Hand-over after the visit: hand-guided overhead gantry manipulator with a lift arm

The customer assembles gearboxes. Two people now lift the housings from pallets, turn them on their side and set them in a fixture. They want one person to do it. Similar enquiries suggest 60 machines a year, each made to order for one bay.

**Load.** Degreased housings of 40 to 100 kg, flat-sided, 155 to 185 mm wide, with the centre of mass up to 110 mm off the turning axis. About 300 lifts a day for ten years.

**Movement.**
- Free working area 1.7 x 2.0 m, before any end cushioning.
- Grip centre from 100 to 780 mm above the floor, and at least 320 mm to the side of the vertical axis it swings about, to get over the fixture.
- Power-assisted lift up to 0.3 m/s. The load must float when the controls are released.
- Swing 270 degrees about the vertical; turn the part 90 degrees either way.
- No more than 60 N to start the load moving sideways.
- The hose of a hand-held air tool needs its own travelling support.

**Bay.** The roof can carry nothing; the floor is sound concrete. Stay within 4.3 x 3.8 m and 3.7 m high, arm included, with 2.4 m clear between any supports at the front. Indoors, dry, 5 to 40 °C.

**Supply.** Dry air, 5 to 7 bar, 500 Nl/min, at a G1/2 connection. The nearest spare electrical feed is 25 m away, and laying it comes out of the same budget.

**Safety.** EN 14238. Grip at 5 bar at least 2.5 times the part's weight. Lost air must not drop or release a part, nor may the operator release one that hangs.

**Price.** About €40,000 installed, so parts and labour should stay near €18,000.

We turn, mill, grind, laser, fold, weld and coat. Our regular suppliers cast, forge, extrude, mould, spin and cut gears.

**Design reasoning**

**What hangs, and how far out**

The load is 100 kg, held at least 320 mm to one side of its support. A rope hoist cannot do that, because the load would swing under the rope. An articulated arm on one pillar could, but from the middle of a long side it needs √(1.7² + 1.0²) = 1.97 m to reach the far corners. That puts 1.9 kN m from the payload alone on its joints. I choose a rigid mast under a two-axis rail crane. The mast hangs close to the load everywhere, and the rails give a rectangular field.

The pads' centre ends up 365 mm from the mast, so a centred payload tilts it with 981 N × 0.365 m = 358 N m. I estimate 90 kg for slide, arm and clamp, 104 kg for the carriage with its fixed mast parts, and 72 kg for the bridge. With payload, 366 kg rolls on the runways.

The case that sizes most of the structure is a careless arrival at the end stop at 0.8 m/s. That is 0.5 × 366 × 0.8² = 117 J. A rubber bumper would throw the mast back, so each end has two hydraulic absorbers of 60 mm stroke and 150 J. The mean deceleration is 0.8²/(2 × 0.06) = 5.3 m/s². With all 190 kg of lifted mass taken at its lowest height, that mass alone loads the bridge rails with 2.4 kN m.

**A frame that stands alone**

Four posts at 3,150 x 2,700 mm leave 2,750 mm between the front base plates. Diagonal braces would close that opening, so the posts work as cantilevers with gussets at the foot. If the front pair takes the whole stop, 0.97 kN each, a 150 x 6 mm tube gives about 3.5 mm at the top. A 100 x 5 mm tube would give 15 mm, which the operator would feel.

Side beams sit on the posts and cross beams are clamped under them. With the carriage fully forward, one cross beam takes about 3.7 kN. At 140 x 80 mm it sags 1.5 mm over 3,150 mm. Our saw takes no rolled I-sections, so each beam is three S235 flats with four continuous welds. Studs at the crossings avoid site welding. Tightened to 15 kN each, they bend the 20 mm top plate with 207 MPa, so that plate is S355. Nuts at the six runway hangers level the track by 10 mm either way.

**One rail, one trolley**

The price aim decides this layout. Both runways, both bridge rails and the tool-hose rail are sawn from one 6063-T6 extrusion, 96 x 105 mm, with an enclosed track below and a T-slot above. Sixty machines use 300 lengths, enough to carry the die. One trolley serves all ten places: a milled 6061 plate, two C45 axles and four turned acetal wheels on 6201 bearings.

A single bridge rail could not hold the mast upright along the runway, so there are two, 650 mm apart. In the stop, 2.4 kN m over 0.65 m is 3.7 kN, more than the 1.4 kN of weight on one rail. One side would lift. Steel rollers under the rail take that, and also the slight uplift at the rear runway when the mast stands forward of the front one.

The carriage is mitred 50 x 3 mm square tube, welded, with 5 mm walls in the two head bars that hold the mast. It raises the mast's fixing between the rails, which saves headroom.

**Lifting on air**

An electric lift would need the 25 m feed, so everything runs on air. The lifted 190 kg weighs 1,864 N. A 63 mm cylinder with a 20 mm rod pulls 1,402 N at 5 bar, which is too little. The 80 mm one with a 25 mm rod pulls 2,268 N. Its 816 mm stroke leaves 8 mm spare at each end of the 800 mm travel.

The cylinder stands 150 mm beside an 80 x 8 mm slide, because in line it would add its own length to the mast. The price is a further 280 N m on the guides. Together with the payload that is 638 N m over a 180 mm block spacing, or 3.5 kN shared by two blocks at each level. In a stop the lifted mass adds about 1.0 kN × 1.6 m / 0.18 m = 9 kN there, so a block takes under 7 kN. The blocks are rated at 26.5 kN. The rail seats are milled after the slide is welded and straightened.

A volume booster holds the pressure last needed, so the load floats. A spring-closed rod lock holds 3,000 N when air fails, and valves in the lifting port cover a torn hose.

**Swing, turn and grip**

The swivel is a C45 spindle in two opposed 32008 taper bearings. Its flange is also the brake drum and the seat for the arm.

The wrist uses a bought air motor with a self-locking worm gear, 130 N m at 5 bar. The offset part needs 981 × 0.11 = 108 N m. Turning the part reverses the bending in the wrist shaft. Payload and clamp put about 355 N m on its shoulder: 84 MPa at 35 mm diameter, but 134 MPa at 30 mm, about the fatigue limit I allow. So it is 35 mm, on two 6207 bearings.

The clamp cylinder floats inside a square aluminium body and pulls both jaws with 2,356 N at 5 bar. At friction 0.6 the NBR pads hold 2 × 0.6 × 2,356 = 2,827 N, or 2.9 times the payload. A 63 mm cylinder would reach 1.7. Two racks and a bronze pinion centre the jaws, and carry the part when the wrist is on its side. Open jaws leave an 82 mm gap through which a finger could reach the pinion. A folded cover on one jaw spans it and slides over the other jaw's plate; when the jaws close, its end stays 25 mm short of the other jaw's arm. The pads open to 196 mm and close to 146 mm.

The jaws open only when the lifting pressure is under 2.2 bar. The empty tool needs 1.95 bar, so any part above about 12 kg counts as hanging.

**Hoses, building and service**

Two coiled hoses on taut wires follow bridge and carriage. A tank behind the control box keeps a reserve. From the box, a wrapped bundle runs down the slide and once round the swivel, which gives it slack for 300 degrees.

On site the frame goes up first, then the levelled runways, trolleys, stops and hung rails. The carriage runs in from the front before the tie rods close the bridge. The mast is built on a bench and hangs from four M12 screws; the arm, wrist and jaws follow. Column pad and rear guide plate are reamed together and stay a pair. For service the inlet is shut and the tank emptied through its cock until the gauge reads zero. The lift and clamp cylinders still hold air behind their check valves; with the slide at its lower stop and the jaws closed empty, their hand bleeds let it out. The wrist actuator comes off with its adapter by two screws.

**Check against the brief**

- Payload and offset: met by calculation, 108 of 130 N m, provided the running wrist motor still gets 5 × 108 / 130 = 4.2 bar, to be tested from a 5 bar supply. The carriage's head bars are the thinnest margin of strength, at an estimated 144 MPa in a stop, so they go to a load test. A 3 mm wall would take 200 MPa, a margin of only 1.2 to yield; with 5 mm it is 200 × 7.8 / 10.8 = 144 MPa, a margin of 1.6.
- Part width: met, 146 to 196 mm for 155 to 185 mm.
- Working area: met, 1.75 x 2.21 m before the absorbers, for 1.7 x 2.0 m. The right runway stops keep the swing axis 440 mm from the front base plate, because open jaws reach 428 mm. With the stops 130 mm further out it would come within 310 mm, and low jaws could be steered into the gusset and anchors.
- Grip height: met with the jaws level, 76 to 876 mm for 100 to 780 mm. Turned on its side, the 420 mm clamp body needs its axis above about 225 mm. I must ask the customer whether any part is set down lower on its side.
- Side reach: met, 365 mm for 320 mm.
- Lift speed: missed with full load at 5 bar, where I expect about 0.2 m/s. From just under 6 bar it should reach 0.3 m/s, still to be tested. That is with the floating load guided by hand; the lift knob alone gives 0.1 m/s. For 5 bar the cylinder must grow to 100 mm bore, which holds the full load at 2.5 bar instead of 4.1; its seat and rod lock, the hoses, valves and the 2.2 bar release limit have to be matched to it, and the speed tested at 5 bar.
- Air: the G1/2 inlet is there; flow to be tested; a full-load lift at 0.3 m/s draws about 420 of the 500 Nl/min, or 470 with the larger cylinder.
- Swing and turn: met, 300 degrees for 270, and 90 degrees either way.
- Starting force: to be tested. One per cent rolling resistance gives 36 N, the pushed tool rail about 3 N, and the hose up to 15 N more.
- Tool hose: met, on its own rail with 1.87 m of travel. The bridge pushes it ahead.
- Space: met, 3.86 x 3.4 m and 3,315 mm high, within 4.3 x 3.8 x 3.7 m, with 2,750 mm clear at the front for 2,400 mm.
- Grip: met by calculation at 2.9, against 2.5, for a straight pull; the friction is to be tested, also with the part's weight off centre, which loads one pad more.
- Floating load, air loss, release interlock, EN 14238, 5 to 40 °C and ten years' life: to be tested. After air loss a check valve traps the air that grips the part, so its leakage must be measured under load. Ten years of 250 days are 750,000 lifts, for which the fatigue of the welds, first at the head bars, has to be worked out.
- Price: not costed; parts and labour must be priced against the €18,000 before release. The common rail and trolley, stock sections and all-air drive serve it.

Some weak spots remain. Parking without air is missed: the brakes let go once the tank is empty, so the runways must stay level. Springs must apply them and air release them, in units still to be sized; the carriage's has to fit into 145 mm between rail and frame. The swivel brake holds only about 40 N m at 5 bar; the torque it needs must be set before its spring is sized. A true two-hand control is missed too: the enable button and clamp knob are 140 mm apart, short of its 260 mm. Both controls must move to opposite legs of the handle, at least 260 mm apart, with housings and hose runs still to be worked out. A low part that stands out beyond the jaws can still be steered into the foot of a post. The model that follows lacks the 100 mm cylinder, the spring-applied brakes and the two-hand control, and its release waits for all three.

design.py (build123d, millimetres) builds the pieces and their assembly, and ends with product, the parts list, where each made piece names the folder of its shop programs. Part 1 of 5:

FILE: design.py
"""Overhead gantry manipulator: a steel frame, an aluminium rail crane and an air-balanced mast with swivel, wrist and clamp."""

import math

from build123d import *


# Metric fasteners, by thread diameter; those without a lock nut are set with medium thread locker
PITCH = {3: 0.5, 4: 0.7, 5: 0.8, 6: 1, 8: 1.25, 10: 1.5, 12: 1.75, 16: 2, 20: 2.5}
FINE_PITCH = 1.5
CLEAR = {3: 3.4, 4: 4.5, 5: 5.5, 6: 6.6, 8: 9, 10: 11, 12: 13.5, 16: 17.5, 20: 22}
CAP_HEAD = {4: 7, 5: 8.5, 6: 10, 8: 13, 10: 16, 12: 18}
CAP_KEY = {4: 3, 5: 4, 6: 5, 8: 6, 10: 8, 12: 10}
COUNTERBORE = {4: 8, 6: 11, 8: 15, 10: 18}
HEX_FLATS = {6: 10, 10: 16, 12: 18, 16: 24, 20: 30}
HEX_HEAD = {6: 4, 12: 7.5, 16: 10}
NUT_H, THIN_NUT_H = {10: 8.4, 12: 10.8, 16: 14.8, 20: 18}, {20: 10}
PIPE = {"G1/8": (9.73, 0.907), "G3/8": (16.66, 1.337), "G1/2": (20.96, 1.814)}  # ISO 228: diameter, pitch
LEAD_IN, PILOT_PLAY, PIN_PRESS = 0.5, 0.1, 0.03
DOWEL_SLOT = 2  # a second dowel stands in a slot of its own width and this much longer, which takes up the scatter of their pitch
EDGE_BREAK = 0.4  # ground on the cut edges of pieces too large to tumble
RING_PRESS, CONE_PRESS, CUP_PRESS = 0.01, 0.02, 0.04  # bearing seats: k5 on the wrist shaft, m6 on the spindle, P7 in its housing

# Posts
SPAN_X, SPAN_Y, BEAM_Z = 3150, 2700, 3000
POST, POST_WALL, POST_R = 150, 6, 12
BASE, BASE_T, ANCHOR_PITCH, VENT_D = 400, 20, 330, 30
ANCHOR_H, WASHER_D, WASHER_T = 52, 37, 3
GUSSET_FOOT, GUSSET_TOP, GUSSET_H, GUSSET_T, GUSSET_SNIPE = 100, 30, 275, 10, 12
CAP_X, CAP_Y, CAP_T, CAP_BOLTS = 220, 250, 12, (180, 210)
POST_L = BEAM_Z - BASE_T - 2 * CAP_T
POST_CORNER = (POST / 2 - POST_R) * math.sqrt(2) + POST_R

# Beams: the saw takes no rolled I-section, so the 140 x 80 is welded from three flats and straightened to 1 mm a metre
BEAM_H, FLANGE_W, FLANGE_T, WEB_T = 140, 80, 10, 8
WEB_H = BEAM_H - 2 * FLANGE_T
SIDE_L, CROSS_L, CROSS_Y = SPAN_Y + CAP_Y, 3840, 1160
CROSS_Z = BEAM_Z - BEAM_H
CLAMP_X, CLAMP_Y, CLAMP_T, STUD_X, STUD_Y = 330, 200, 12, 132, 68
TOP_PLATE_T = 20  # S355; the studs are tightened to 60 N m (15 kN), which bends it with 207 MPa and the clamp plate below with 106
BEAM_PIN, BEAM_PIN_L, BEAM_PIN_Y = 10, 20, 22  # keeps a cross beam from creeping under the bridge's knocks
STUD_Z, LONG_STUD, SHORT_STUD = 2805, 510, 400

# Runway hangers
HANGERS_X = (-1820, 50, 1820)
YOKE_L, YOKE_W, YOKE_T, CLIP_BOLT = 160, 70, 20, 55
CLIP_W, CLIP_H, CLIP_TOE, CLIP_BACK, CLIP_HEEL = 56, 30, 30, 25, 12
SHOE_L, SHOE_PITCH, SHOE_W, SHOE_H, SHOE_T, SHOE_R, SHOE_LEAN = 90, 64, 80, 60, 8, 12, 24
SLOT_BAR_W, SLOT_BAR_T, HANGER_THREAD, HANGER_STUD, STUD_SHORT = 25, 10, 20, 95, 2

# Rail section, measured up from its underside
RAIL_W, RAIL_H, RAIL_SLOT = 96, 105, 20
RAIL_WALL, RAIL_WEB, TRACK_T, CHAMBER_TOP = 5, 4, 8, 66
T_MOUTH, T_LIP, T_W, T_DEEP = 11, 5, 26, 18
GROOVES, GROOVE_W, GROOVE_DEEP = (16, 96), 5, 2
HAUNCH_W, HAUNCH_H, HAUNCH_R = 4, 20, 3  # backs the lower groove, where the wall carries the track
PORT_Z, PORT_THREAD, STOP_Z, STOP_INSET, TIE_INSET = 78, 25, 46, 50, 30
END_CAP_W, END_CAP_H, END_CAP_T, END_CAP_HOLE = 104, 114, 4, 34
STOP_D, STOP_WALL, STOP_L = 28, 5.5, RAIL_W - 2 * RAIL_WALL  # steel tube on every stop bolt and tie rod, so that the nuts cannot crush the track

# Rails
RUNWAY_Z, BRIDGE_Z = 2635, 2460
BRIDGE_X, BRIDGE_GAUGE, BRIDGE_L, BRIDGE_REAR = 265, 650, 3270, 1490
TOOL_RAIL_X, TOOL_RAIL_L = -765, 2500  # its front overhang is kept short, so that it parks between the posts
LEFT_X, RIGHT_X = BRIDGE_X - BRIDGE_GAUGE / 2, BRIDGE_X + BRIDGE_GAUGE / 2
BRIDGE_TRAVEL, RIGHT_LIMIT = 1870, 1310  # with the absorbers pushed home, low open jaws pass the posts' base plates by 12
TIE_ROD, TIE_OVERHANG = 875, 85

# Trolleys, measured from the rail's underside
LUG_L, LUG_DROP, LUG_PITCH, LUG_BOLT = 208, 48, 50, 28
TROLLEY_L, TROLLEY_TOP, TROLLEY_T, NOSE_Z = 260, 60, 15, 10
WHEELBASE, WHEEL_D, WHEEL_W, WHEEL_LIP, WHEEL_EYE, WHEEL_PRESS = 164, 54, 17, 3, 28, 0.1
WHEEL_BEARING = (12, 32, 10)  # 6201: bore, outside, width
AXLE_D, AXLE_BODY, AXLE_L, AXLE_PRESS, AXLE_PLAY = 16, 34, 60, 0.04, 0.01
CIRCLIP_GROOVE, CIRCLIP_SLOT = 11.5, 1.1  # DIN 471
BORE_CLIP_GROOVE, BORE_CLIP_SLOT = 33.7, 1.3  # DIN 472
AXLE_Z = TRACK_T + WHEEL_D / 2
GUIDE_ROLLER, GUIDE_ROLLER_X = (19, 9, 1, 6, 10), 118  # diameter, width, collar, thread, stud
REACTION_ROLLER = (32, 16, 5, 10, 14)
REACTION_DROP = REACTION_ROLLER[0] / 2 + 1
BUMPER = (30, 30, 8, 14)  # of the light tool rail: diameter, length, thread, stud
# Two absorbers stop the loaded bridge or carriage from 0.8 m/s; with the carriage at the front, the bridge's front one takes most of it
ABSORBER_D, ABSORBER_L, ABSORBER_STROKE, ABSORBER_ROD, ABSORBER_CAP = 30, 110, 60, 10, (24, 14)  # length when pushed home
BRIDGE_SHOE, BRIDGE_SHOE_L, BRIDGE_SHOE_SCREWS = (100, 65, 10), 90, 56  # angle bar
CARRIER_L, CARRIER_WHEEL, SADDLE_W, SADDLE_R, SADDLE_DROP = 80, 18, 80, 25, 72
RUNWAY_CARRIER_X, CARRIERS_Y = -940, (-1160, -1030, -870)
HOOK_D, HOOK_WIRE, HOOK_DROP = 24, 6, 104

# Parking brakes
BRAKE_CYLINDER = dict(side=47, length=54, pitch=32.5, screw=6, rod=12, nose=7, thread=8, deep=14)  # ISO 21287, 32 x 10
DRUM_CYLINDER = dict(side=65.5, length=55, pitch=46.5, screw=8, rod=16, nose=8, thread=10, deep=16)  # ISO 21287, 50 x 10, for the swivel
PORT_INSET, PORT_DEEP = 8.2, 7.5
BRAKE_SHOE_D, BRAKE_SHOE_L, BRAKE_SHOE_PLAY, BRAKE_SHOE_STUD, BRAKE_GAP = 30, 20, 0.06, 12, 3
LINING_D, LINING_T, LINING_PROUD, LINING_PLAY = 26, 5, 2, 0.2
BRAKE_GUIDE, BRAKE_GUIDE_T, BRAKE_GUIDE_SINK = 50, 25, 10
BRAKE_REACH = BRAKE_SHOE_L + LINING_PROUD + BRAKE_GAP
BRAKE_X, BRAKE_Y, BRAKE_SHELF, BRACKET_T = 150, 23, 64, 5
BRAKE_DROP = BRAKE_CYLINDER["length"] + BRAKE_CYLINDER["nose"] + BRAKE_REACH

# Coiled hoses on their wires
COIL_R, COIL_TUBE, COIL_BORE, COIL_TAIL, WIRE_D = 22, 10, 7, 60, 4
RUNWAY_TURNS, BRIDGE_TURNS = 32, 24
TAIL_DROP = 2 * COIL_R - COIL_TUBE / 2 - WIRE_D / 2 - 1
RUNWAY_WIRE_Y, RUNWAY_WIRE_Z, BRIDGE_WIRE_X = -1050, 2826, -292
WIRE_ANGLE, WIRE_ANGLE_L, WIRE_ANGLE_HOLE = (80, 80, 10), 124, 45
WIRE_ARM, WIRE_ARM_L, WIRE_ARM_THREAD = 25, 132, 25
TOW_W, TOW_TOP, BRIDGE_TOW_X, BRIDGE_TOW_Y, CARRIAGE_TOW_Y = 40, 14, -240, -980, 160  # the twin coil closes at 456, and keeps 482
HORN_AT, HORN_L, HORN_W, HORN_LEAN = (50, -208), 180, 20, 52
UNION_THREAD, UNION_HEAD, UNION_L, UNION_BORE, TAB_T = 16, 14, 22, 8, 4
EYE_RING, EYE_WIRE, EYE_COLLAR, EYE_THREAD = 45, 10, 25, 17  # DIN 580 M10
FRONT_SLINGS_X, REAR_SLINGS_X, SLING_SPREAD = (-960, 780), (-820, 820), 160
ROPE_D, FERRULE_D, FERRULE_L = 6, 13, 24

# Carriage; x and y from the mast's axis
MAST_X, MAST_Y, CARRIAGE_Y = 215, 0, 100
BAR, BAR_WALL, BAR_R, HEAD_BAR_WALL = 50, 3, 6, 5  # the head bars hold the mast, and take 144 MPa in a stop
FRAME_Z, CARRIAGE_TOP, TRESTLE_PITCH, TROLLEY_PITCH = 2265, 2625, 500, 370
TRESTLE_FOOT, TRESTLE_LEAN = 228, 23
HANGER_T, HANGER_FOOT, HANGER_TOP, HANGER_H = 10, 130, 90, 186
FRAME_BAR_L = BRIDGE_GAUGE - TROLLEY_T - 2 * HANGER_T - BAR
TRESTLE_RISE = CARRIAGE_TOP - FRAME_Z - 1.5 * BAR
LEG_L = TRESTLE_RISE / math.cos(math.radians(TRESTLE_LEAN))
TOP_BAR_L = 2 * (TRESTLE_FOOT - TRESTLE_RISE * math.tan(math.radians(TRESTLE_LEAN)))
TRESTLE_MITRE = (90 - TRESTLE_LEAN) / 2
NECK, NECK_L, MAST_FLANGE, MAST_FLANGE_T, MAST_SCREWS = 90, 75, (130, 174), 15, (80, 138)
PACKER_W, PACKER_T = 115, 40
COLUMN_TOP = CARRIAGE_TOP - NECK_L - 2 * MAST_FLANGE_T - PACKER_T

# Lift
LIFT_DOWN, LIFT_TRAVEL, LIFT_SPARE = 100, 800, 8  # the buffers take a loaded arrival in 5 of the spare stroke at each end
LIFT_STROKE = LIFT_TRAVEL + 2 * LIFT_SPARE
SLIDE, SLIDE_WALL, SLIDE_R, SLIDE_L = 80, 8, 12, 1095
SEAT_DEEP, SEAT_W, SEAT_START, SEAT_R = 1.5, 23.2, 6, 5.5  # rail seats, milled once the welded slide is straightened to 0.5
LIFT_GUIDE = dict(length=1080, width=23, height=22, waist=16.6, hole=7, head=11, sink=9, top=40, gap=5.5,
                  block=(84, 58, 48), holes=(35, 35), screw=6, deep=8, count=18)
GUIDE_PITCH, LIFT_RAIL_START, BLOCKS_Z, BLOCK_PITCH = 60, 12, 137, 180
HEAD_Z, HEAD_W, HEAD_H, HEAD_T, HEAD_SINK = 1545, 146, 280, 15, 6.5
CHEEK_H, CHEEK_T, CHEEK_SCREWS = 180, 20, (22, 160)
HEAD_DOWEL, HEAD_DOWEL_L, HEAD_DOWEL_Z = 8, 40, 52
RAIL_SEAT = SLIDE / 2 - SEAT_DEEP
HEAD_Y = RAIL_SEAT + LIFT_GUIDE["top"]
CHEEK_X = (HEAD_W - CHEEK_T) / 2
COLUMN, COLUMN_WALL, COLUMN_R, COLUMN_PAD_T = 100, 5, 10, 14
COLUMN_Y = HEAD_Y + HEAD_T + COLUMN_PAD_T + COLUMN / 2
BUFFER, SWIVEL_BUFFER = (20, 15, 6, 8), (25, 20, 6, 7)  # at the ends of lift and swivel
CATCH, CATCH_H, CATCH_L, CATCH_PITCH, CATCH_SINK = 30, 25, 54, 28, 10  # the screws' heads are sunk, to pass the box's brackets
FOOT_Z, FOOT_T, FOOT_W, FOOT_FRONT, FOOT_EAR = 830, 20, 160, 75, 32
CATCH_Z = HEAD_Z + CHEEK_H + BUFFER[1] + LIFT_DOWN + CATCH_H / 2 - FOOT_Z

# Lift cylinder, ISO 15552, bore 80
CYLINDER_X, CYLINDER_BORE, CYLINDER_SIDE, CYLINDER_CAP, CYLINDER_PITCH = 150, 80, 94, 43, 72
CYLINDER_L, BARREL, SPIGOT_D, SPIGOT_L, CYLINDER_TAP = 128 + LIFT_STROKE, 91, 45, 34, 16
ROD_D, ROD_THREAD_L, ROD_OUT = 25, 32, 10
LOCK_Z, LOCK_L, LOCK_SIDE = 1610, 70, 90
COUPLING_D, COUPLING_L, COUPLING_THREAD = 44, 50, 20
SEAT_ANGLE, SEAT_ANGLE_L, SEAT_HOLE = (130, 90, 15), 156, 38
SEAT_SCREWS_Y, SEAT_SCREWS_Z = 62, (31, 73)
STEADY_W, STEADY_PLAY = 16, 2
HOLDING_D, HOLDING_L, HOLDING_PORTS = 26, 40, (16, 30)  # the holding valve in the lifting port, with its pilot and gauge ports

# Control box and its valves
BOX_W, BOX_H, BOX_D, BOX_T, BOX_Y, BOX_Z = 276, 272, 125, 1.5, -75, 2076
DOOR_LIP, DOOR_PLAY, DOOR_FRONT, DOOR_SCREW, CLINCH_HOLE = 24, (0.25, 1), 129, 114, 6.4
HINGE_D, HINGE_L, HINGE_PIN, HINGE_LIFT, HINGE_RING, HINGES_Z = 10, 40, 5.5, 14, 1, (40, -100)
BOX_OUTLETS, BOX_INLETS, OUTLET_Z = (-112, -78, -12, 76, 110), (-40, 0), 74
GROMMET_HOLE, GROMMET_BORE = 25, 20
BOW_PITCH, BOW_H, BOW_D, BOW_BEND, BOW_AT = 96, 36, 10, 15, (-18, 97)
BOX_BRACKET_X, BOX_BRACKET_H, BOX_BRACKET_LEG, BOX_BRACKET_T, BOX_SCREWS = 86, 170, 58, 6, (124, 140)
BOX_BRACKET_L = COLUMN_Y + COLUMN / 2 + BOX_BRACKET_T - BOX_Y
VALVE_PLATE, VALVE_PLATE_T, VALVE_H, VALVE_SCREWS = (250, 246), 6, 30, 50
SPOOL, SPOOL_SCREWS, VALVE_PORT, VALVE_PILOT = (66, 18), 56, 12, 21
VALVE_PORTS = {"on": -VALVE_PILOT, "A": -VALVE_PORT, "P": 0, "B": VALVE_PORT, "off": VALVE_PILOT}
GATE, GATE_SCREWS, GATE_PORT = (50, 16), 40, 11
GATE_PORTS = {"in": -GATE_PORT, "out": GATE_PORT, "other": 0}
MANIFOLD = dict(at=(0, 108), wide=25, pitch=22, tubes=(4, 6, 8, 6, 6, 10, 4, 10))
JUNCTION = dict(at=(57, 86), wide=14, pitch=13, tubes=(4, 4, 4, 6, 4, 6, 10, 10))  # four ports for the brakes, four for the tank's air
AMPLIFIER_AT, REGULATORS_AT, RESERVOIR_AT = (91, 37), ((-93, 30), (-31, 30)), (24, 44)
LOWER_ROW, UPPER_ROW = -89, -22
VALVES_AT = {"wrist": (-110, UPPER_ROW), "stop": (110, UPPER_ROW),
             **{name: (x, LOWER_ROW) for name, x in (("brake", -110), ("clamp", -86), ("grip", -36), ("sensing", -12), ("weighing", 12),
                                                     ("first lock", 36), ("second lock", 86), ("selector", 110))}}
GATES_AT = {name: (x, UPPER_ROW) for name, x in (("close", -80), ("open", -60), ("clamp air", -40), ("hold", -20), ("empty air", 0), ("knob", 20),
                                                 ("free", 40), ("weigh", 60), ("up", 80))}
SHUTTLES, TWO_PRESSURES, LINE_CHECKS = ("close", "knob", "weigh", "free"), ("open", "hold", "up"), ("clamp air", "empty air")
REGULATOR_PORTS = ((-14, -8, 6), (14, -8, 6))  # x, y and tube of inlet and outlet
AMPLIFIER_PORTS = ((14, -12, 10), (-14, 16, 4), (14, 16, 6))  # outlet, pilot and second outlet
FEED_AT, FEED_CHECK_D, FEED_CHECK_L = (-12, -12), 20, 42  # the non-return valve in the amplifier's inlet
RESERVOIR = (62, 40)
RESERVOIR_PORTS = ((14, 10, 6), (14, -10, 4), (0, 0, 4), (-14, 10, 4), (-14, -10, 4))
LOOM_D, LOOM_CLIP, LOOM_CLIP_OUT, LOOM_CLIP_STUD = 24, (28, 34, 12), 24, 8
HEAD_CLIP, FOOT_CLIP_X, ARM_CLIP_Z = (46, 185), 64, 455  # the upper two rings are 210 apart at the top of the lift, and 1010 at the bottom
TANK_D, TANK_L, TANK_FOOT_T, TANK_AXIS, TANK_PORT_X, GAUGE_D = 170, 260, 4, 92, 22, 40
INLET_Z, INLET_X, INLET_PLATE, INLET_SCREWS = 1400, 20, (80, 60, 10), 50

# Swivel
SWIVEL_POSE, SWIVEL_SWING = 8, 150
HOUSING_D, HOUSING_L, HOUSING_FLANGE, HOUSING_FLANGE_T, HOUSING_SCREWS = 100, 88, 140, 15, (110, 44)
HOUSING_PILOT, PILOT_L, HOUSING_WAIST, WAIST_L = 80, 3, 62, 24
TAPER_BEARING, TAPER_CUP_W, SEAL = (40, 68, 19), 14.5, (50, 72, 8)  # 32008 and its shaft seal
DISC_D, DISC_T, DISC_GAP = 144, 20, 4
SWIVEL_NUT, SPINDLE_THREAD = (40, 58, 11), 14
STOP_LUG, STOP_LUG_RISE, STOP_LUG_NOSE, STOP_BUFFER_Y = 16, 43, 52, 65  # a buffer takes the 8.5 J of a loaded swing in 6 mm
DOG_IN, DOG_OUT, DOG_H, DOG_FOOT_W, DOG_FOOT_T, DOG_SCREWS = 52, 80, 45, 52, 10, (60, 32)
HOUSING_Z = FOOT_Z - FOOT_T - HOUSING_L
DISC_Z = HOUSING_Z - DISC_GAP - DISC_T
WAIST_Z = SEAL[2] + 1 + TAPER_BEARING[2]  # above the housing's lower end
BRAKE_PLATE_W, BRAKE_PLATE_T, BRAKE_PLATE_SCREWS = 70, BRAKE_GUIDE_T, 48
BRAKE_PLATE_DROP = FOOT_Z - FOOT_T / 2 - DISC_Z - DISC_T / 2
FOOT_REAR = DISC_D / 2 + BRAKE_REACH + DRUM_CYLINDER["nose"] - BRAKE_PLATE_T

# Arm and handle; the jaws point to -x
TOOL_FLANGE, TOOL_FLANGE_T, TOOL_SCREWS, DOWEL, DOWEL_L, DOWEL_PITCH = 120, 15, 84, 8, 24, 96
TOOL_FLANGE_R = 36  # keeps the corners inside the brake drum, clear of a worn lining
ARM, ARM_WALL, ARM_R, ARM_PLATE_T, ARM_SCREWS = 60, 6, 10, 10, (64, 86)
ARM_PLUGS_Z = (496, 565)  # spare holes for hose guides, closed by screws
HANDLE_Z, HANDLE_D, HANDLE_WALL, HANDLE_W, HANDLE_REACH, HANDLE_BEND = 522, 25, 3, 280, 325, 50
CROSS_BAR_L, CROSS_BAR_H, CROSS_BAR_T = 320, 60, 8
CONSOLE_L, CONSOLE_W, CONSOLE_H, CONSOLE_T, CONSOLE_PLAY = 250, 80, 56, 2, 0.3  # sheet stiff enough to tumble
TRAY_L, TRAY_H, TRAY_T, TRAY_OUTLETS = 246, 38, 3, (58, 128)
TRAY_SCREWS, TRAY_SCREW_Z, CONSOLE_VENT, CONSOLE_VENT_Z = (84, 232), 32, (130, 3), 41
BUTTONS_X, BUTTON_THREAD, BUTTON_HOLE, BUTTON_DEEP = range(41, 217, 35), 22, 22.5, 22  # enable, lift, wrist, park, clamp, stop
KNOBS = (1, 2, 4)
BUTTON_PORTS, KNOB_PORTS = (-5, 5), (-6, 0, 6)

# Wrist; measured along its axis from the block's face toward the actuator
WRIST_Z, WRIST_X, WRIST_SWING = 176, -35, 90
BLOCK_L, BLOCK_W, BLOCK_UP, BLOCK_DOWN = 90, 110, 86, 50
WRIST_BEARING, WRIST_LIP, WRIST_EYE = (35, 72, 17), 3, 64  # 6207
BEARING_CORNER, SHOULDER_R = 1.1, 1  # the 6207's corner radius to ISO 15, and the fillet under it at the shaft's shoulder
SPACER_L = BLOCK_L - 2 * WRIST_LIP - 2 * WRIST_BEARING[2]
WRIST_NUT, SHAFT_SHOULDER, SHAFT_THREAD, SHAFT_NECK = (35, 52, 11), 44, 14, 28
INNER_SPACER, OUTER_SPACER = (WRIST_BEARING[0] + 0.2, SHAFT_SHOULDER), (WRIST_EYE, WRIST_BEARING[1] - 0.2)
SHAFT_FLANGE, SHAFT_FLANGE_T, SHAFT_GAP, SHAFT_PILOT = 80, 10, 8, 30  # the flange's screw heads turn in the gap
SHAFT_CIRCLE, SHAFT_SCREWS, BODY_DOWEL, BODY_DOWEL_L = 64, 8, 5, 20
ADAPTER, ADAPTER_L, ADAPTER_SINK, ADAPTER_SCREWS = 100, 30, 14, (50, 74)
F10_PITCH, F10_SPIGOT, SQUARE, SQUARE_PLAY, SQUARE_L, SQUARE_CUT = 72, 70, 22, 0.1, 20, 24  # ISO 5211 F10 face and square drive
ACTUATOR_NEAR, ACTUATOR_FAR, ACTUATOR_UP, ACTUATOR_DOWN, ACTUATOR_W, ACTUATOR_SLOPE, ACTUATOR_R = 120, 52, 64, 58, 125, 48, 36
ACTUATOR_HUB, WORM_WHEEL, WORM_WHEEL_Z = 40, (76, 30), 30
GEAR_COVER, GEAR_COVER_T, COVER_PLUGS, COVER_PLUG = ((22, 46, 14), (80, -12, 38)), 8, ((58, 14), (94, -22)), (16, 3)  # ends (z, y, radius) and plugs (z, y)
THROTTLE, THROTTLE_AT = (50, 70, 16), (-60, 40)

# Clamp; x along the jaws' travel, y up, z toward the jaw tips
BODY, BODY_WALL, BODY_R, BODY_L, JAW_STROKE, JAW_X = 120, 10, 4, 420, 25, 138
JAW_GUIDE = dict(length=BODY_L, width=15, height=15, waist=11, hole=4.5, head=7.5, sink=5.3, top=28, gap=4.3,
                 block=(61.4, 39.4, 34), holes=(26, 26), screw=4, deep=5, count=7)
# Each jaw has four blocks, which take the grip's moment as a couple: 3.6 kN each at 7 bar, of the 17 kN that they bear
JAW_RAIL_Y, JAW_BLOCKS_X, JAW_SEAT_W, JAW_SEAT_DEEP = 44, (-76, 40), 15.1, 1  # jaw guides and their milled seats
JAW_Z = BODY / 2 - JAW_SEAT_DEEP + JAW_GUIDE["top"]
CLAMP_CYLINDER = dict(side=95.5, length=104, pitch=72, screw=10, rod=20, nose=10, thread=12, deep=20)  # ISO 21287, 80 x 50
MOUNT, MOUNT_T, PORT_SLOT = 90, 25, 22
END_COVER_T, COVER_SCREWS = 4, (70, 110)
JAW_PLATE_IN, JAW_PLATE_OUT, JAW_PLATE_H, JAW_PLATE_T = 97, 60, 128, 20
JAW_SINK = {4: 4.5, 6: 7, 10: 11}
FINGER_L, FINGER_H, FINGER_T, FINGER_TIP, TIP_T, FINGER_SCREWS, FINGER_SCREWS_IN = 185, 96, 40, 80, 20, 74, 13
WINDOWS, WINDOW_W, WINDOW_H, TIP_GROOVE, TIP_GROOVE_DEEP, TIP_GROOVE_PITCH = (32, 60, 88), 15, 48, 13, 5, 56
PAD_L, PAD_H, PAD_T, PAD_PLATE_T, PAD_SCREWS = 80, 120, 8, 12, 60
TONGUE_W, TONGUE_T, TONGUE_L, TONGUE_SCREWS, PULL_ROD = 50, 25, 105, 26, 120
TONGUE_SLOT = (TONGUE_W + JAW_STROKE + 12, TONGUE_T + 3, 6.5)
MODULE, PINION_TEETH, PINION_L, PINION_BORE, PINION_PLAY, BACKLASH = 1.5, 20, 20, 12, 0.1, 0.1
RACK_W, RACK_H, RACK_ENDS, RACK_GAPS, RACK_SCREWS = 20, 12, (-12, 110), range(-2, 9), (60, 100)
RACK_DOWEL, RACK_DOWEL_L, RACK_DOWELS, RACK_RELIEF = 5, 30, (48, 88), (30, 14, 1)
POST_FLANGE, POST_FLANGE_T, POST_SINK, POST_CIRCLE, JOURNAL_L, JOURNAL_PLAY = 52, 8.5, 2.5, 40, 24, 0.04  # the pinion's post
PITCH_R = MODULE * PINION_TEETH / 2
# The pinion's cover, along x from its jaw's middle: it laps the other plate by 2 when open, and stays 25 from the other finger when closed
PINION_COVER_T, PINION_COVER_LIP, PINION_COVER_ENDS = 2, 46, (JAW_PLATE_IN - 2 * JAW_X - 2, -66)
COVER_WASHER = (5.3, 10, 1)  # keeps the cover clear of the plate that it slides over
SENSOR, SENSOR_SCREWS, SENSOR_PORTS, PLUNGER, PLUNGER_HOLE, PLUNGER_PROUD = (44, 20, 12), 32, 12, 8, 9, 2

# Travels that follow from the stops, with the absorbers pushed home
BRIDGE_RANGE = [RIGHT_LIMIT - RIGHT_X - BRIDGE_TRAVEL, RIGHT_LIMIT - RIGHT_X]
TOOL_RAIL_RANGE = [LEFT_X + end - TROLLEY_L - ABSORBER_L - TOOL_RAIL_X for end in BRIDGE_RANGE]
RUNWAY_STOPS = (TOOL_RAIL_X + TOOL_RAIL_RANGE[0] - BUMPER[1] - (TROLLEY_L + STOP_D) / 2, RIGHT_LIMIT + ABSORBER_L + (TROLLEY_L + STOP_D) / 2)
RUNWAY_BOLTS = (*RUNWAY_STOPS, STOP_INSET - CROSS_L / 2, CROSS_L / 2 - STOP_INSET)
TIES_Y = (BRIDGE_REAR - BRIDGE_L + TIE_INSET, BRIDGE_REAR - TIE_INSET)
CARRIAGE_RANGE = [y - way * (ABSORBER_L + (STOP_D + TROLLEY_PITCH + TROLLEY_L) / 2) - MAST_Y - CARRIAGE_Y for y, way in zip(TIES_Y, (-1, 1))]
LIFT_RANGE = [-LIFT_DOWN, LIFT_TRAVEL - LIFT_DOWN]
WIRE_ENDS_X = [way * (SPAN_X / 2 - WIRE_ANGLE_HOLE) - STUD_X for way in (-1, 1)]
WIRE_ARM_X = RIGHT_X + TIE_OVERHANG - TIE_ROD + WIRE_ARM_THREAD
BRIDGE_WIRE_Z = BRIDGE_Z + STOP_Z
BRIDGE_COIL_Y = TIES_Y[0] + WIRE_ARM / 2 + TAB_T

ON = (Align.CENTER, Align.CENTER, Align.MIN)
UNDER = (Align.CENTER, Align.CENTER, Align.MAX)
STANDING = (Align.CENTER, Align.MIN)
X, Y, Z = Vector(1, 0, 0), Vector(0, 1, 0), Vector(0, 0, 1)


# ---------------------------------------------------------------- shared features

def facing(origin, z_dir, x_dir=None):
    return Plane(origin, x_dir=x_dir, z_dir=z_dir).location


def four(across, along):
    return [Pos(x, y) for x in (-across / 2, across / 2) for y in (-along / 2, along / 2)]


def two(pitch):
    return [Pos(-pitch / 2, 0), Pos(pitch / 2, 0)]


def row(pitch, count):
    return [Pos((k - (count - 1) / 2) * pitch, 0) for k in range(count)]


def bolt_circle(d, count, start=0):
    return [Rot(0, 0, start + 360 * k / count) * Pos(d / 2, 0) for k in range(count)]


def nest(*levels):
    """Every place of a pattern within a pattern; a level is one place or a list of them."""
    places = [Location()]
    for level in levels:
        places = [outer * inner for outer in places for inner in (level if isinstance(level, list) else [level])]
    return places


def sink(d, depth):
    Cylinder(d / 2, depth, align=UNDER, mode=Mode.SUBTRACT)


def blind_thread(d, depth):
    """A tapped hole, with its core drilled three pitches deeper."""
    sink(d, depth)
    sink(round(d - PITCH[d], 1), depth + 3 * PITCH[d])


def bend_up(edge, way, width, height, t):
    """A square flange, inside radius t, where the flat ends at edge; way is the outward direction in degrees."""
    with BuildSketch(Plane(Pos(*edge) * Rot(0, 0, way) * Plane.XZ.location)) as side:
        with Locations((0, 2 * t)):
            Circle(2 * t)
            Circle(t, mode=Mode.SUBTRACT)
        Rectangle(2 * t, 2 * t, align=Align.MIN, mode=Mode.INTERSECT)
        with Locations((t, 2 * t)):
            Rectangle(t, height - 2 * t, align=Align.MIN)
    extrude(side.sketch, amount=width / 2, both=True)


def steps_of(start, *steps, mode=Mode.ADD):
    """Coaxial cylinders (diameter, length), one after the other up z."""
    for d, length in steps:
        with Locations((0, 0, start)):
            Cylinder(d / 2, length, align=ON, mode=mode)
        start += length


def rims(part, *wanted):
    """The circular edges of (diameter, z)."""
    circles = part.edges().filter_by(GeomType.CIRCLE)
    return [e for e in circles for d, z in wanted if abs(2 * e.radius - d) < 0.2 and abs(e.arc_center.Z - z) < 0.01]


def dowel_seats(d, pitch):
    """A round hole that locates, and a slot in line with it that clocks."""
    with BuildSketch() as seats:
        with Locations((-pitch / 2, 0)):
            Circle(d / 2)
        with Locations((pitch / 2, 0)):
            SlotCenterToCenter(DOWEL_SLOT, d)
    return seats.sketch


def outlines(plate):
    """The outer edges of a plate's two faces."""
    return [edge for face in plate.faces().filter_by(Plane.XY) for edge in face.outer_wire().edges()]


def square_tube(side, wall, r, length):
    with BuildPart() as tube:
        with BuildSketch():
            RectangleRounded(side, side, r)
            RectangleRounded(side - 2 * wall, side - 2 * wall, r - wall, mode=Mode.SUBTRACT)
        extrude(amount=length)
    return tube.part


def mitred_bar(length, start, end, wall=BAR_WALL):
    """Carriage tube along x, length on its centre line; the cuts lean about z."""
    a, b = (BAR * math.tan(math.radians(mitre)) for mitre in (start, end))
    with BuildPart() as bar:
        with Locations(facing((-length / 2 - BAR, 0, 0), X, Y)):
            add(square_tube(BAR, wall, 2 * wall, length + 2 * BAR))
        with BuildSketch():
            Polygon((-length / 2 - a, -BAR), (length / 2 - b, -BAR), (length / 2 + b, BAR), (-length / 2 + a, BAR), align=None)
        extrude(amount=BAR, both=True, mode=Mode.INTERSECT)
    return bar.part


def angle_bar(section, length):
    """Angle along x, with its corner on the axis and its legs along y and z."""
    wide, high, wall = section
    with BuildSketch(Plane.YZ) as end:
        Rectangle(wide, wall, align=Align.MIN)
        Rectangle(wall, high, align=Align.MIN)
    extrude(end.sketch, amount=length / 2, both=True)


# ---------------------------------------------------------------- frame

def make_base_plate():
    with BuildPart() as plate:
        with BuildSketch():
            RectangleRounded(BASE, BASE, 5)
        extrude(amount=BASE_T)
        chamfer(outlines(plate), EDGE_BREAK)
        with Locations(four(ANCHOR_PITCH, ANCHOR_PITCH)):
            Hole(CLEAR[20] / 2)
        Hole(VENT_D / 2)  # vents and drains the post
    return plate.part


def make_post():
    return square_tube(POST, POST_WALL, POST_R, POST_L)


def make_gusset():
    with BuildPart() as gusset:
        with BuildSketch() as outline:
            Polygon((GUSSET_SNIPE, 0), (GUSSET_FOOT, 0), (GUSSET_TOP, GUSSET_H), (0, GUSSET_H), (0, GUSSET_SNIPE), align=None)
            fillet(outline.vertices().group_by(Axis.Y)[-1].sort_by(Axis.X)[-1], 15)
        extrude(amount=GUSSET_T)
    return gusset.part


def make_cap_plate():
    with BuildPart() as plate:
        with BuildSketch():
            RectangleRounded(CAP_X, CAP_Y, 5)
        extrude(amount=CAP_T)
        with Locations(four(*CAP_BOLTS)):
            Hole(CLEAR[12] / 2)
    return plate.part


def flat_bar(length, wide, thick):
    with BuildPart() as bar:
        Box(length, wide, thick, align=ON)
    return bar.part


def make_side_flange():
    return flat_bar(SIDE_L, FLANGE_W, FLANGE_T)


def make_side_web():
    return flat_bar(SIDE_L, WEB_T, WEB_H)


def make_cross_flange():
    with BuildPart() as flange:
        Box(CROSS_L, FLANGE_W, FLANGE_T, align=ON)
        with Locations(nest(Pos(0, BEAM_PIN_Y), two(SPAN_X))):
            Hole(CLEAR[BEAM_PIN] / 2)
    return flange.part


def make_cross_web():
    return flat_bar(CROSS_L, WEB_T, WEB_H)


def stud_plate(thick):
    with BuildPart() as plate:
        with BuildSketch():
            RectangleRounded(CLAMP_X, CLAMP_Y, 15)
        extrude(amount=thick)
        chamfer(outlines(plate), EDGE_BREAK)
        with Locations(four(2 * STUD_X, 2 * STUD_Y)):
            Hole(CLEAR[20] / 2)
    return plate.part


def make_top_plate():
    return stud_plate(TOP_PLATE_T)


def make_clamp_plate():
    with BuildPart() as plate:
        add(stud_plate(CLAMP_T))
        with Locations((0, BEAM_PIN_Y)):
            Hole((BEAM_PIN - PIN_PRESS) / 2)
    return plate.part


def make_inlet_plate():
    with BuildPart() as plate:
        Box(*INLET_PLATE, align=ON)
        with Locations(two(INLET_SCREWS)):
            Hole(6 / 2)
    return plate.part


# ---------------------------------------------------------------- hangers and rails

def make_hanger_yoke():
    with BuildPart() as yoke:
        Box(YOKE_L, YOKE_W, YOKE_T, align=ON)
        Hole(HANGER_THREAD / 2)
        with Locations(two(2 * CLIP_BOLT)):
            Hole(12 / 2)
    return yoke.part


def make_beam_clip():
    """Its heel stands on the yoke and its toe on the beam's flange; the bolt is at the origin."""
    with BuildPart() as clip:
        with Locations((-CLIP_TOE, 0, FLANGE_T)):
            Box(CLIP_TOE + CLIP_BACK, CLIP_W, CLIP_H - FLANGE_T, align=(Align.MIN, Align.CENTER, Align.MIN))
        with Locations((CLIP_BACK - CLIP_HEEL / 2, 0)):
            Box(CLIP_HEEL, CLIP_W, FLANGE_T, align=ON)
        Hole(CLEAR[12] / 2)
    return clip.part


def make_runway_shoe():
    """A stirrup of tube; its roof is held between two nuts on the stud, which level the runway by 10 either way."""
    with BuildPart() as shoe:
        with BuildSketch(Plane.YZ):
            with Locations((0, SHOE_H / 2)):
                RectangleRounded(SHOE_W, SHOE_H, SHOE_R)
                RectangleRounded(SHOE_W - 2 * SHOE_T, SHOE_H - 2 * SHOE_T, SHOE_R - SHOE_T, mode=Mode.SUBTRACT)
        extrude(amount=SHOE_L / 2, both=True)
        with BuildSketch(Plane.XZ):
            Trapezoid(SHOE_L, SHOE_H, 90 - SHOE_LEAN, align=STANDING)
        extrude(amount=SHOE_W, both=True, mode=Mode.INTERSECT)
        with Locations((0, 0, SHOE_H)):
            sink(CLEAR[HANGER_THREAD], SHOE_T)
        with Locations(nest(Pos(0, 0, SHOE_T), two(SHOE_PITCH))):
            sink(CLEAR[10], SHOE_T)
    return shoe.part


def make_slot_bar():
    with BuildPart() as bar:
        Box(SHOE_L, SLOT_BAR_W, SLOT_BAR_T, align=ON)
        with Locations(two(SHOE_PITCH)):
            Hole(10 / 2)
    return bar.part


def rail_section():
    """Enclosed track: a wheel chamber below, two cells, a screw port and a T-slot above."""
    inner, floor = RAIL_W / 2 - RAIL_WALL, RAIL_H - T_DEEP
    port_side, slot_side = 5 + RAIL_WEB, T_W / 2 + RAIL_WALL
    wall = [(inner - HAUNCH_W, TRACK_T), (inner, TRACK_T + HAUNCH_H), (inner, CHAMBER_TOP)]

    def on_haunch(corner):
        return any(math.dist((abs(corner.X), corner.Y), end) < 0.01 for end in wall[:2])

    with BuildSketch() as section:
        Rectangle(RAIL_W, RAIL_H, align=STANDING)
        Rectangle(RAIL_SLOT, TRACK_T, align=STANDING, mode=Mode.SUBTRACT)
        Polygon(*wall, *[(-x, z) for x, z in reversed(wall)], align=None, mode=Mode.SUBTRACT)
        with Locations((0, floor)):
            Rectangle(T_W, T_DEEP - T_LIP, align=STANDING, mode=Mode.SUBTRACT)
            Rectangle(T_MOUTH, T_DEEP, align=STANDING, mode=Mode.SUBTRACT)
        for side in (-1, 1):
            for edge, top in ((port_side, floor - RAIL_WEB), (slot_side, RAIL_H - RAIL_WEB)):
                with Locations((side * (edge + inner) / 2, CHAMBER_TOP + RAIL_WEB)):
                    Rectangle(inner - edge, top - CHAMBER_TOP - RAIL_WEB, align=STANDING, mode=Mode.SUBTRACT)
            with Locations([(side * RAIL_W / 2, z) for z in GROOVES]):
                Rectangle(2 * GROOVE_DEEP, GROOVE_W, mode=Mode.SUBTRACT)
        fillet([v for v in section.vertices() if not on_haunch(v)], 0.5)
        fillet(section.vertices().filter_by(on_haunch), HAUNCH_R)
        with Locations((0, PORT_Z)):
            Circle((10 - PITCH[10]) / 2, mode=Mode.SUBTRACT)
    return section.sketch


def rail(length, bolts):
    with BuildPart() as track:
        extrude(Plane.YZ * rail_section(), amount=length / 2, both=True)
        with Locations([facing((way * length / 2, 0, PORT_Z), X * way) for way in (-1, 1)]):
            sink(10, PORT_THREAD)  # tapped for the end cap
        for x in bolts:
            with Locations(facing((x, RAIL_W / 2, STOP_Z), Y)):
                sink(CLEAR[16], RAIL_W)
    return track.part


def make_runway():
    return rail(CROSS_L, RUNWAY_BOLTS)


def make_bridge_rail():
    return rail(BRIDGE_L, (TIE_INSET - BRIDGE_L / 2, BRIDGE_L / 2 - TIE_INSET))


def make_tool_rail():
    return rail(TOOL_RAIL_L, ())


def make_end_cap():
    with BuildPart() as cap:
        with BuildSketch():
            with Locations((0, END_CAP_HOLE - END_CAP_H / 2)):
                RectangleRounded(END_CAP_W, END_CAP_H, 5)
        extrude(amount=END_CAP_T)
        Hole(CLEAR[10] / 2)
    return cap.part


def ring(bore, outside, length):
    with BuildPart() as tube:
        Cylinder(outside / 2, length, align=ON)
        Hole(bore / 2)
    return tube.part


def make_stop_spacer():
    return ring(STOP_D - 2 * STOP_WALL, STOP_D, STOP_L)


# ---------------------------------------------------------------- trolleys

def trolley_outline():
    with BuildSketch() as outline:
        with Locations((0, NOSE_Z)):
            Rectangle(TROLLEY_L, TROLLEY_TOP - NOSE_Z, align=STANDING)
        with Locations((0, -LUG_DROP)):
            Rectangle(LUG_L, LUG_DROP + NOSE_Z, align=STANDING)
        fillet(outline.vertices(), 6.5)
    return outline.sketch


def make_trolley_plate():
    with BuildPart() as plate:
        extrude(trolley_outline(), amount=TROLLEY_T)
        with Locations(nest(Pos(0, AXLE_Z), two(WHEELBASE))):
            Hole(AXLE_D / 2)
        chamfer(rims(plate, (AXLE_D, TROLLEY_T)), LEAD_IN)
        with Locations(nest(Pos(0, -REACTION_DROP), two(WHEELBASE))):
            Hole(REACTION_ROLLER[3] / 2)
        with Locations(nest(Pos(0, -LUG_BOLT), two(LUG_PITCH))):
            Hole(CLEAR[12] / 2)
        for way in (-1, 1):
            with Locations(facing((way * GUIDE_ROLLER_X, NOSE_Z, TROLLEY_T / 2), -Y)):
                blind_thread(GUIDE_ROLLER[3], 13)
            with Locations(facing((way * TROLLEY_L / 2, STOP_Z, TROLLEY_T / 2), X * way)):
                blind_thread(BUMPER[2], 17)
    return plate.part


def make_axle():
    bore, _, width = WHEEL_BEARING
    with BuildPart() as axle:
        Cylinder((bore - AXLE_PLAY) / 2, AXLE_L)
        Cylinder((AXLE_D + AXLE_PRESS) / 2, AXLE_BODY)
        chamfer(rims(axle, *[(d, way * length / 2) for d, length in ((bore, AXLE_L), (AXLE_D, AXLE_BODY)) for way in (-1, 1)]), LEAD_IN)
        with Locations([facing(Z * way * (AXLE_BODY / 2 + width), Z * way) for way in (-1, 1)]):
            add(ring(CIRCLIP_GROOVE, AXLE_D, CIRCLIP_SLOT), mode=Mode.SUBTRACT)
    return axle.part


def make_wheel():
    seat = WHEEL_BEARING[1] - WHEEL_PRESS
    with BuildPart() as wheel:
        Cylinder(WHEEL_D / 2, WHEEL_W, align=ON)
        steps_of(0, (WHEEL_EYE, WHEEL_LIP), (seat, WHEEL_W - WHEEL_LIP), mode=Mode.SUBTRACT)
        steps_of(WHEEL_LIP + WHEEL_BEARING[2], (BORE_CLIP_GROOVE, BORE_CLIP_SLOT), mode=Mode.SUBTRACT)
        chamfer(rims(wheel, (seat, WHEEL_W), (WHEEL_D, WHEEL_W)), LEAD_IN)
    return wheel.part


def make_bridge_shoe():
    wall = BRIDGE_SHOE[2]
    with BuildPart() as shoe:
        angle_bar(BRIDGE_SHOE, BRIDGE_SHOE_L)
        with Locations(nest(Pos(0, BRIDGE_SHOE_SCREWS, wall), Rot(0, 0, 90), two(SHOE_PITCH))):
            sink(CLEAR[10], wall)
        with Locations(nest(facing((0, 0, RUNWAY_Z - LUG_BOLT - BRIDGE_Z - RAIL_H), -Y, X), two(LUG_PITCH))):
            sink(CLEAR[12], wall)
    return shoe.part


def make_brake_bracket():
    """Lies on a trolley's lug, y downward; it passes under the reaction roller to a shelf for the brake cylinder."""
    ear, far, knee = LUG_PITCH / 2 + 20, BRAKE_X + BRAKE_SHELF / 2, BRAKE_DROP - BRACKET_T
    top, waist, low = LUG_BOLT - 18, REACTION_ROLLER[0] + 5, RUNWAY_Z - BRIDGE_Z - RAIL_H - 4
    middle = BRACKET_T + TROLLEY_T / 2 + BRAKE_Y
    with BuildPart() as bracket:
        with BuildSketch() as web:
            Polygon((-ear, top), (ear + 8, top), (ear + 26, waist), (far, waist), (far, knee), (ear + 14, knee), (ear + 6, low), (-ear, low), align=None)
            fillet(web.vertices().filter_by_position(Axis.Y, top, low), 3)
        extrude(amount=BRACKET_T)
        with Locations(nest(Pos(0, LUG_BOLT), two(LUG_PITCH))):
            Hole(CLEAR[12] / 2)
        bend_up((BRAKE_X, knee), 90, BRAKE_SHELF, middle + 28, BRACKET_T)
        with Locations(nest(facing((BRAKE_X, BRAKE_DROP, middle), -Y, X), four(BRAKE_CYLINDER["pitch"], BRAKE_CYLINDER["pitch"]))):
            sink(CLEAR[6], BRACKET_T)
    return bracket.part


def make_brake_guide():
    """Sits on the cylinder's face and takes the braking force off its rod."""
    with BuildPart() as guide:
        Box(BRAKE_GUIDE, BRAKE_GUIDE, BRAKE_GUIDE_T, align=ON)
        Hole(BRAKE_SHOE_D / 2)
        chamfer(rims(guide, (BRAKE_SHOE_D, 0)), LEAD_IN)
        with Locations(nest(Pos(0, 0, BRAKE_GUIDE_T), four(BRAKE_CYLINDER["pitch"], BRAKE_CYLINDER["pitch"]))):
            CounterBoreHole(CLEAR[6] / 2, COUNTERBORE[6] / 2, BRAKE_GUIDE_SINK)
    return guide.part


LINING_SEAT = BRAKE_SHOE_L + LINING_PROUD - LINING_T
STUD_RELIEF = 2.5


def brake_shoe(d):
    """Its stud goes into the piston rod; the rim of its recess holds the lining against the drag."""
    with BuildPart() as shoe:
        steps_of(-BRAKE_SHOE_STUD, (d, BRAKE_SHOE_STUD - STUD_RELIEF), (d - 2, STUD_RELIEF), (BRAKE_SHOE_D - BRAKE_SHOE_PLAY, BRAKE_SHOE_L))
        chamfer(rims(shoe, (d, -BRAKE_SHOE_STUD), (BRAKE_SHOE_D, 0)), LEAD_IN)
        steps_of(LINING_SEAT, (LINING_D + LINING_PLAY, LINING_T), mode=Mode.SUBTRACT)
    return shoe.part


def make_brake_shoe():
    return brake_shoe(BRAKE_CYLINDER["thread"])


def make_drum_brake_shoe():
    return brake_shoe(DRUM_CYLINDER["thread"])


# ---------------------------------------------------------------- holders of the coiled hoses

def make_wire_anchor():
    wall, offset_y = WIRE_ANGLE[2], RUNWAY_WIRE_Y + CROSS_Y - STUD_Y
    drop = CROSS_Z - CLAMP_T - RUNWAY_WIRE_Z
    with BuildPart() as anchor:
        angle_bar(WIRE_ANGLE, WIRE_ANGLE_L)
        with Locations((0, WIRE_ANGLE_HOLE, wall)):
            sink(CLEAR[20], wall)
        for z, d in ((drop, 10), (drop + TAIL_DROP, UNION_THREAD + 0.5)):
            with Locations(nest(facing((0, 0, z), -Y, X), two(2 * offset_y))):
                sink(d, wall)
    return anchor.part

def make_wire_arm():
    """Screws onto the end of a tie rod."""
    with BuildPart() as arm:
        Box(WIRE_ARM_L, WIRE_ARM, WIRE_ARM, align=(Align.MAX, Align.CENTER, Align.CENTER))
        with Locations(facing((0, 0, 0), X)):
            blind_thread(16, WIRE_ARM_THREAD + 4)
        with Locations(facing((BRIDGE_WIRE_X - WIRE_ARM_X, WIRE_ARM / 2, 0), Y)):
            sink(10, WIRE_ARM)
    return arm.part


def make_hose_tab():
    with BuildPart() as tab:
        with BuildSketch():
            with Locations((0, -TAIL_DROP / 2)):
                SlotCenterToCenter(TAIL_DROP, 30, rotation=90)
        extrude(amount=TAB_T)
        Hole(CLEAR[10] / 2)
        with Locations((0, -TAIL_DROP)):
            Hole((UNION_THREAD + 0.5) / 2)
    return tab.part


def make_bridge_tow_arm():
    """Reaches from the left bridge rail up behind the runway, and draws the coil along its wire."""
    out, side, high = BRIDGE_TOW_X - LEFT_X, RUNWAY_WIRE_Y - BRIDGE_TOW_Y, RUNWAY_WIRE_Z - BRIDGE_Z - RAIL_H
    knee, half = out + BRACKET_T, TOW_W / 2
    with BuildPart() as arm:
        with BuildSketch() as foot:
            Polygon((half, -SHOE_L / 2), (half, SHOE_L / 2), (-half, SHOE_L / 2), (knee + TOW_W, side + half), (knee, side + half),
                    (knee, side - half), (knee + 1.5 * TOW_W, side - half), (-RAIL_W / 2 - 5, -SHOE_L / 2), align=None)
            fillet(foot.vertices().filter_by_position(Axis.X, knee + 1, half), 5)
        extrude(amount=BRACKET_T)
        with Locations(nest(Rot(0, 0, 90), two(SHOE_PITCH))):
            Hole(CLEAR[10] / 2)
        bend_up((knee, side), 180, TOW_W, high + TOW_TOP, BRACKET_T)
        for z, d in ((high, CLEAR[10]), (high - TAIL_DROP, UNION_THREAD + 0.5)):
            with Locations(facing((out, side, z), X)):
                sink(d, BRACKET_T)
    return arm.part


def make_carriage_tow_arm():
    """An L of plate that passes under the left bridge rail; the wire runs through the hole at the origin."""
    reach, drop = LEFT_X + TROLLEY_T / 2 + HANGER_T + BAR - BAR_R - BRIDGE_WIRE_X, BRIDGE_WIRE_Z - FRAME_Z - BAR
    with BuildPart() as arm:
        with BuildSketch() as outline:
            with Locations((-TOW_TOP, -drop)):
                Rectangle(2 * TOW_TOP, drop + TOW_TOP, align=Align.MIN)
                Rectangle(reach + TOW_TOP, 2 * TOW_TOP, align=Align.MIN)
            fillet(outline.vertices().filter_by_position(Axis.X, -TOW_TOP, TOW_TOP), 8)
            with Locations(HORN_AT):
                SlotOverall(HORN_L, HORN_W, rotation=HORN_LEAN)  # a horn to tie the hose to
        extrude(amount=BRACKET_T)
        chamfer(outlines(arm), EDGE_BREAK)
        Hole(CLEAR[10] / 2)
        with Locations((0, -TAIL_DROP)):
            Hole((UNION_THREAD + 0.5) / 2)
    return arm.part


# ---------------------------------------------------------------- carriage

def make_frame_bar():
    return mitred_bar(FRAME_BAR_L, -45, 45)


def make_side_bar():
    return mitred_bar(TRESTLE_PITCH, -45, 45)


def make_trestle_leg():
    return mitred_bar(LEG_L, -TRESTLE_LEAN, TRESTLE_MITRE)


def make_trestle_top():
    return mitred_bar(TOP_BAR_L, -TRESTLE_MITRE, TRESTLE_MITRE)


def make_head_bar():
    return mitred_bar(TRESTLE_PITCH - BAR, 0, 0, HEAD_BAR_WALL)


def make_carriage_hanger():
    with BuildPart() as hanger:
        with BuildSketch() as outline:
            Polygon((-HANGER_FOOT / 2, 0), (HANGER_FOOT / 2, 0), (HANGER_TOP / 2, HANGER_H), (-HANGER_TOP / 2, HANGER_H), align=None)
            fillet(outline.vertices(), 8)
        extrude(amount=HANGER_T)
        with Locations(nest(Pos(0, BRIDGE_Z - LUG_BOLT - FRAME_Z), two(LUG_PITCH))):
            Hole(CLEAR[12] / 2)
    return hanger.part


def make_neck():
    return square_tube(NECK, COLUMN_WALL, COLUMN_R, NECK_L)


def make_neck_flange():
    with BuildPart() as flange:
        with BuildSketch():
            RectangleRounded(*MAST_FLANGE, 8)
        extrude(amount=MAST_FLANGE_T)
        with Locations(four(*MAST_SCREWS)):
            Hole(12 / 2)
    return flange.part


def make_packer():
    """Its thickness sets the mast's working height."""
    with BuildPart() as packer:
        Box(PACKER_W, MAST_FLANGE[1], PACKER_T, align=ON)
        with Locations(four(*MAST_SCREWS)):
            Hole(CLEAR[12] / 2)
    return packer.part


# ---------------------------------------------------------------- mast

def make_column_flange():
    """With a fork that backs the cylinder's barrel if it is knocked."""
    half_x, half_y = MAST_FLANGE[0] / 2, MAST_FLANGE[1] / 2
    mouth = BARREL + 2 * STEADY_PLAY
    back, tip, side = CYLINDER_X - mouth / 2 - STEADY_W, CYLINDER_X + BARREL / 3, mouth / 2 + STEADY_W
    with BuildPart() as flange:
        with BuildSketch() as outline:
            Polygon((-half_x, -half_y), (back, -half_y), (back, -COLUMN_Y - side), (tip, -COLUMN_Y - side), (tip, side - COLUMN_Y),
                    (half_x, 0), (half_x, half_y), (-half_x, half_y), align=None)
            with Locations((CYLINDER_X, -COLUMN_Y)):
                Rectangle(mouth, mouth, mode=Mode.SUBTRACT)
            fillet(outline.vertices(), 6)
        extrude(amount=MAST_FLANGE_T)
        chamfer(outlines(flange), EDGE_BREAK)
        with Locations(four(*MAST_SCREWS)):
            Hole(CLEAR[12] / 2)
    return flange.part


def make_column():
    with BuildPart() as column:
        add(square_tube(COLUMN, COLUMN_WALL, COLUMN_R, COLUMN_TOP - HEAD_Z))
        chamfer(column.edges().group_by(Axis.Z)[0], EDGE_BREAK)  # the open lower end
    return column.part


CHEEK_HOLES = [Pos(x, y) for x in (-CHEEK_X, CHEEK_X) for y in CHEEK_SCREWS]
HEAD_DOWELS = nest(Pos(0, HEAD_DOWEL_Z), two(2 * CHEEK_X))
BLOCK_HOLES = nest(Pos(0, BLOCKS_Z), Rot(0, 0, 90), two(BLOCK_PITCH), four(*LIFT_GUIDE["holes"]))
SEAT_HOLES = [Pos(x, y) for x in (-SEAT_SCREWS_Y, SEAT_SCREWS_Y) for y in SEAT_SCREWS_Z]


def make_column_pad():
    """Faced after welding, square to the column's flange; two dowels carry the guide head on it, in holes reamed through the rear guide plate."""
    with BuildPart() as pad:
        with BuildSketch():
            RectangleRounded(HEAD_W, HEAD_H, 3, align=STANDING)
        extrude(amount=COLUMN_PAD_T)
        with Locations(CHEEK_HOLES):
            Hole(CLEAR[8] / 2)
        with Locations(HEAD_DOWELS):
            Hole(HEAD_DOWEL / 2)
    return pad.part


def make_guide_plate():
    with BuildPart() as plate:
        Box(HEAD_W, HEAD_H, HEAD_T, align=(Align.CENTER, Align.MIN, Align.MIN))
        with Locations(CHEEK_HOLES):
            Hole(CLEAR[8] / 2)
        with Locations(HEAD_DOWELS):
            Hole(HEAD_DOWEL / 2)
        with Locations(nest(Pos(0, 0, HEAD_T), BLOCK_HOLES)):
            CounterBoreHole(CLEAR[6] / 2, COUNTERBORE[6] / 2, HEAD_SINK)
        with Locations(HEAD_CLIP):
            Hole(6 / 2)
    return plate.part
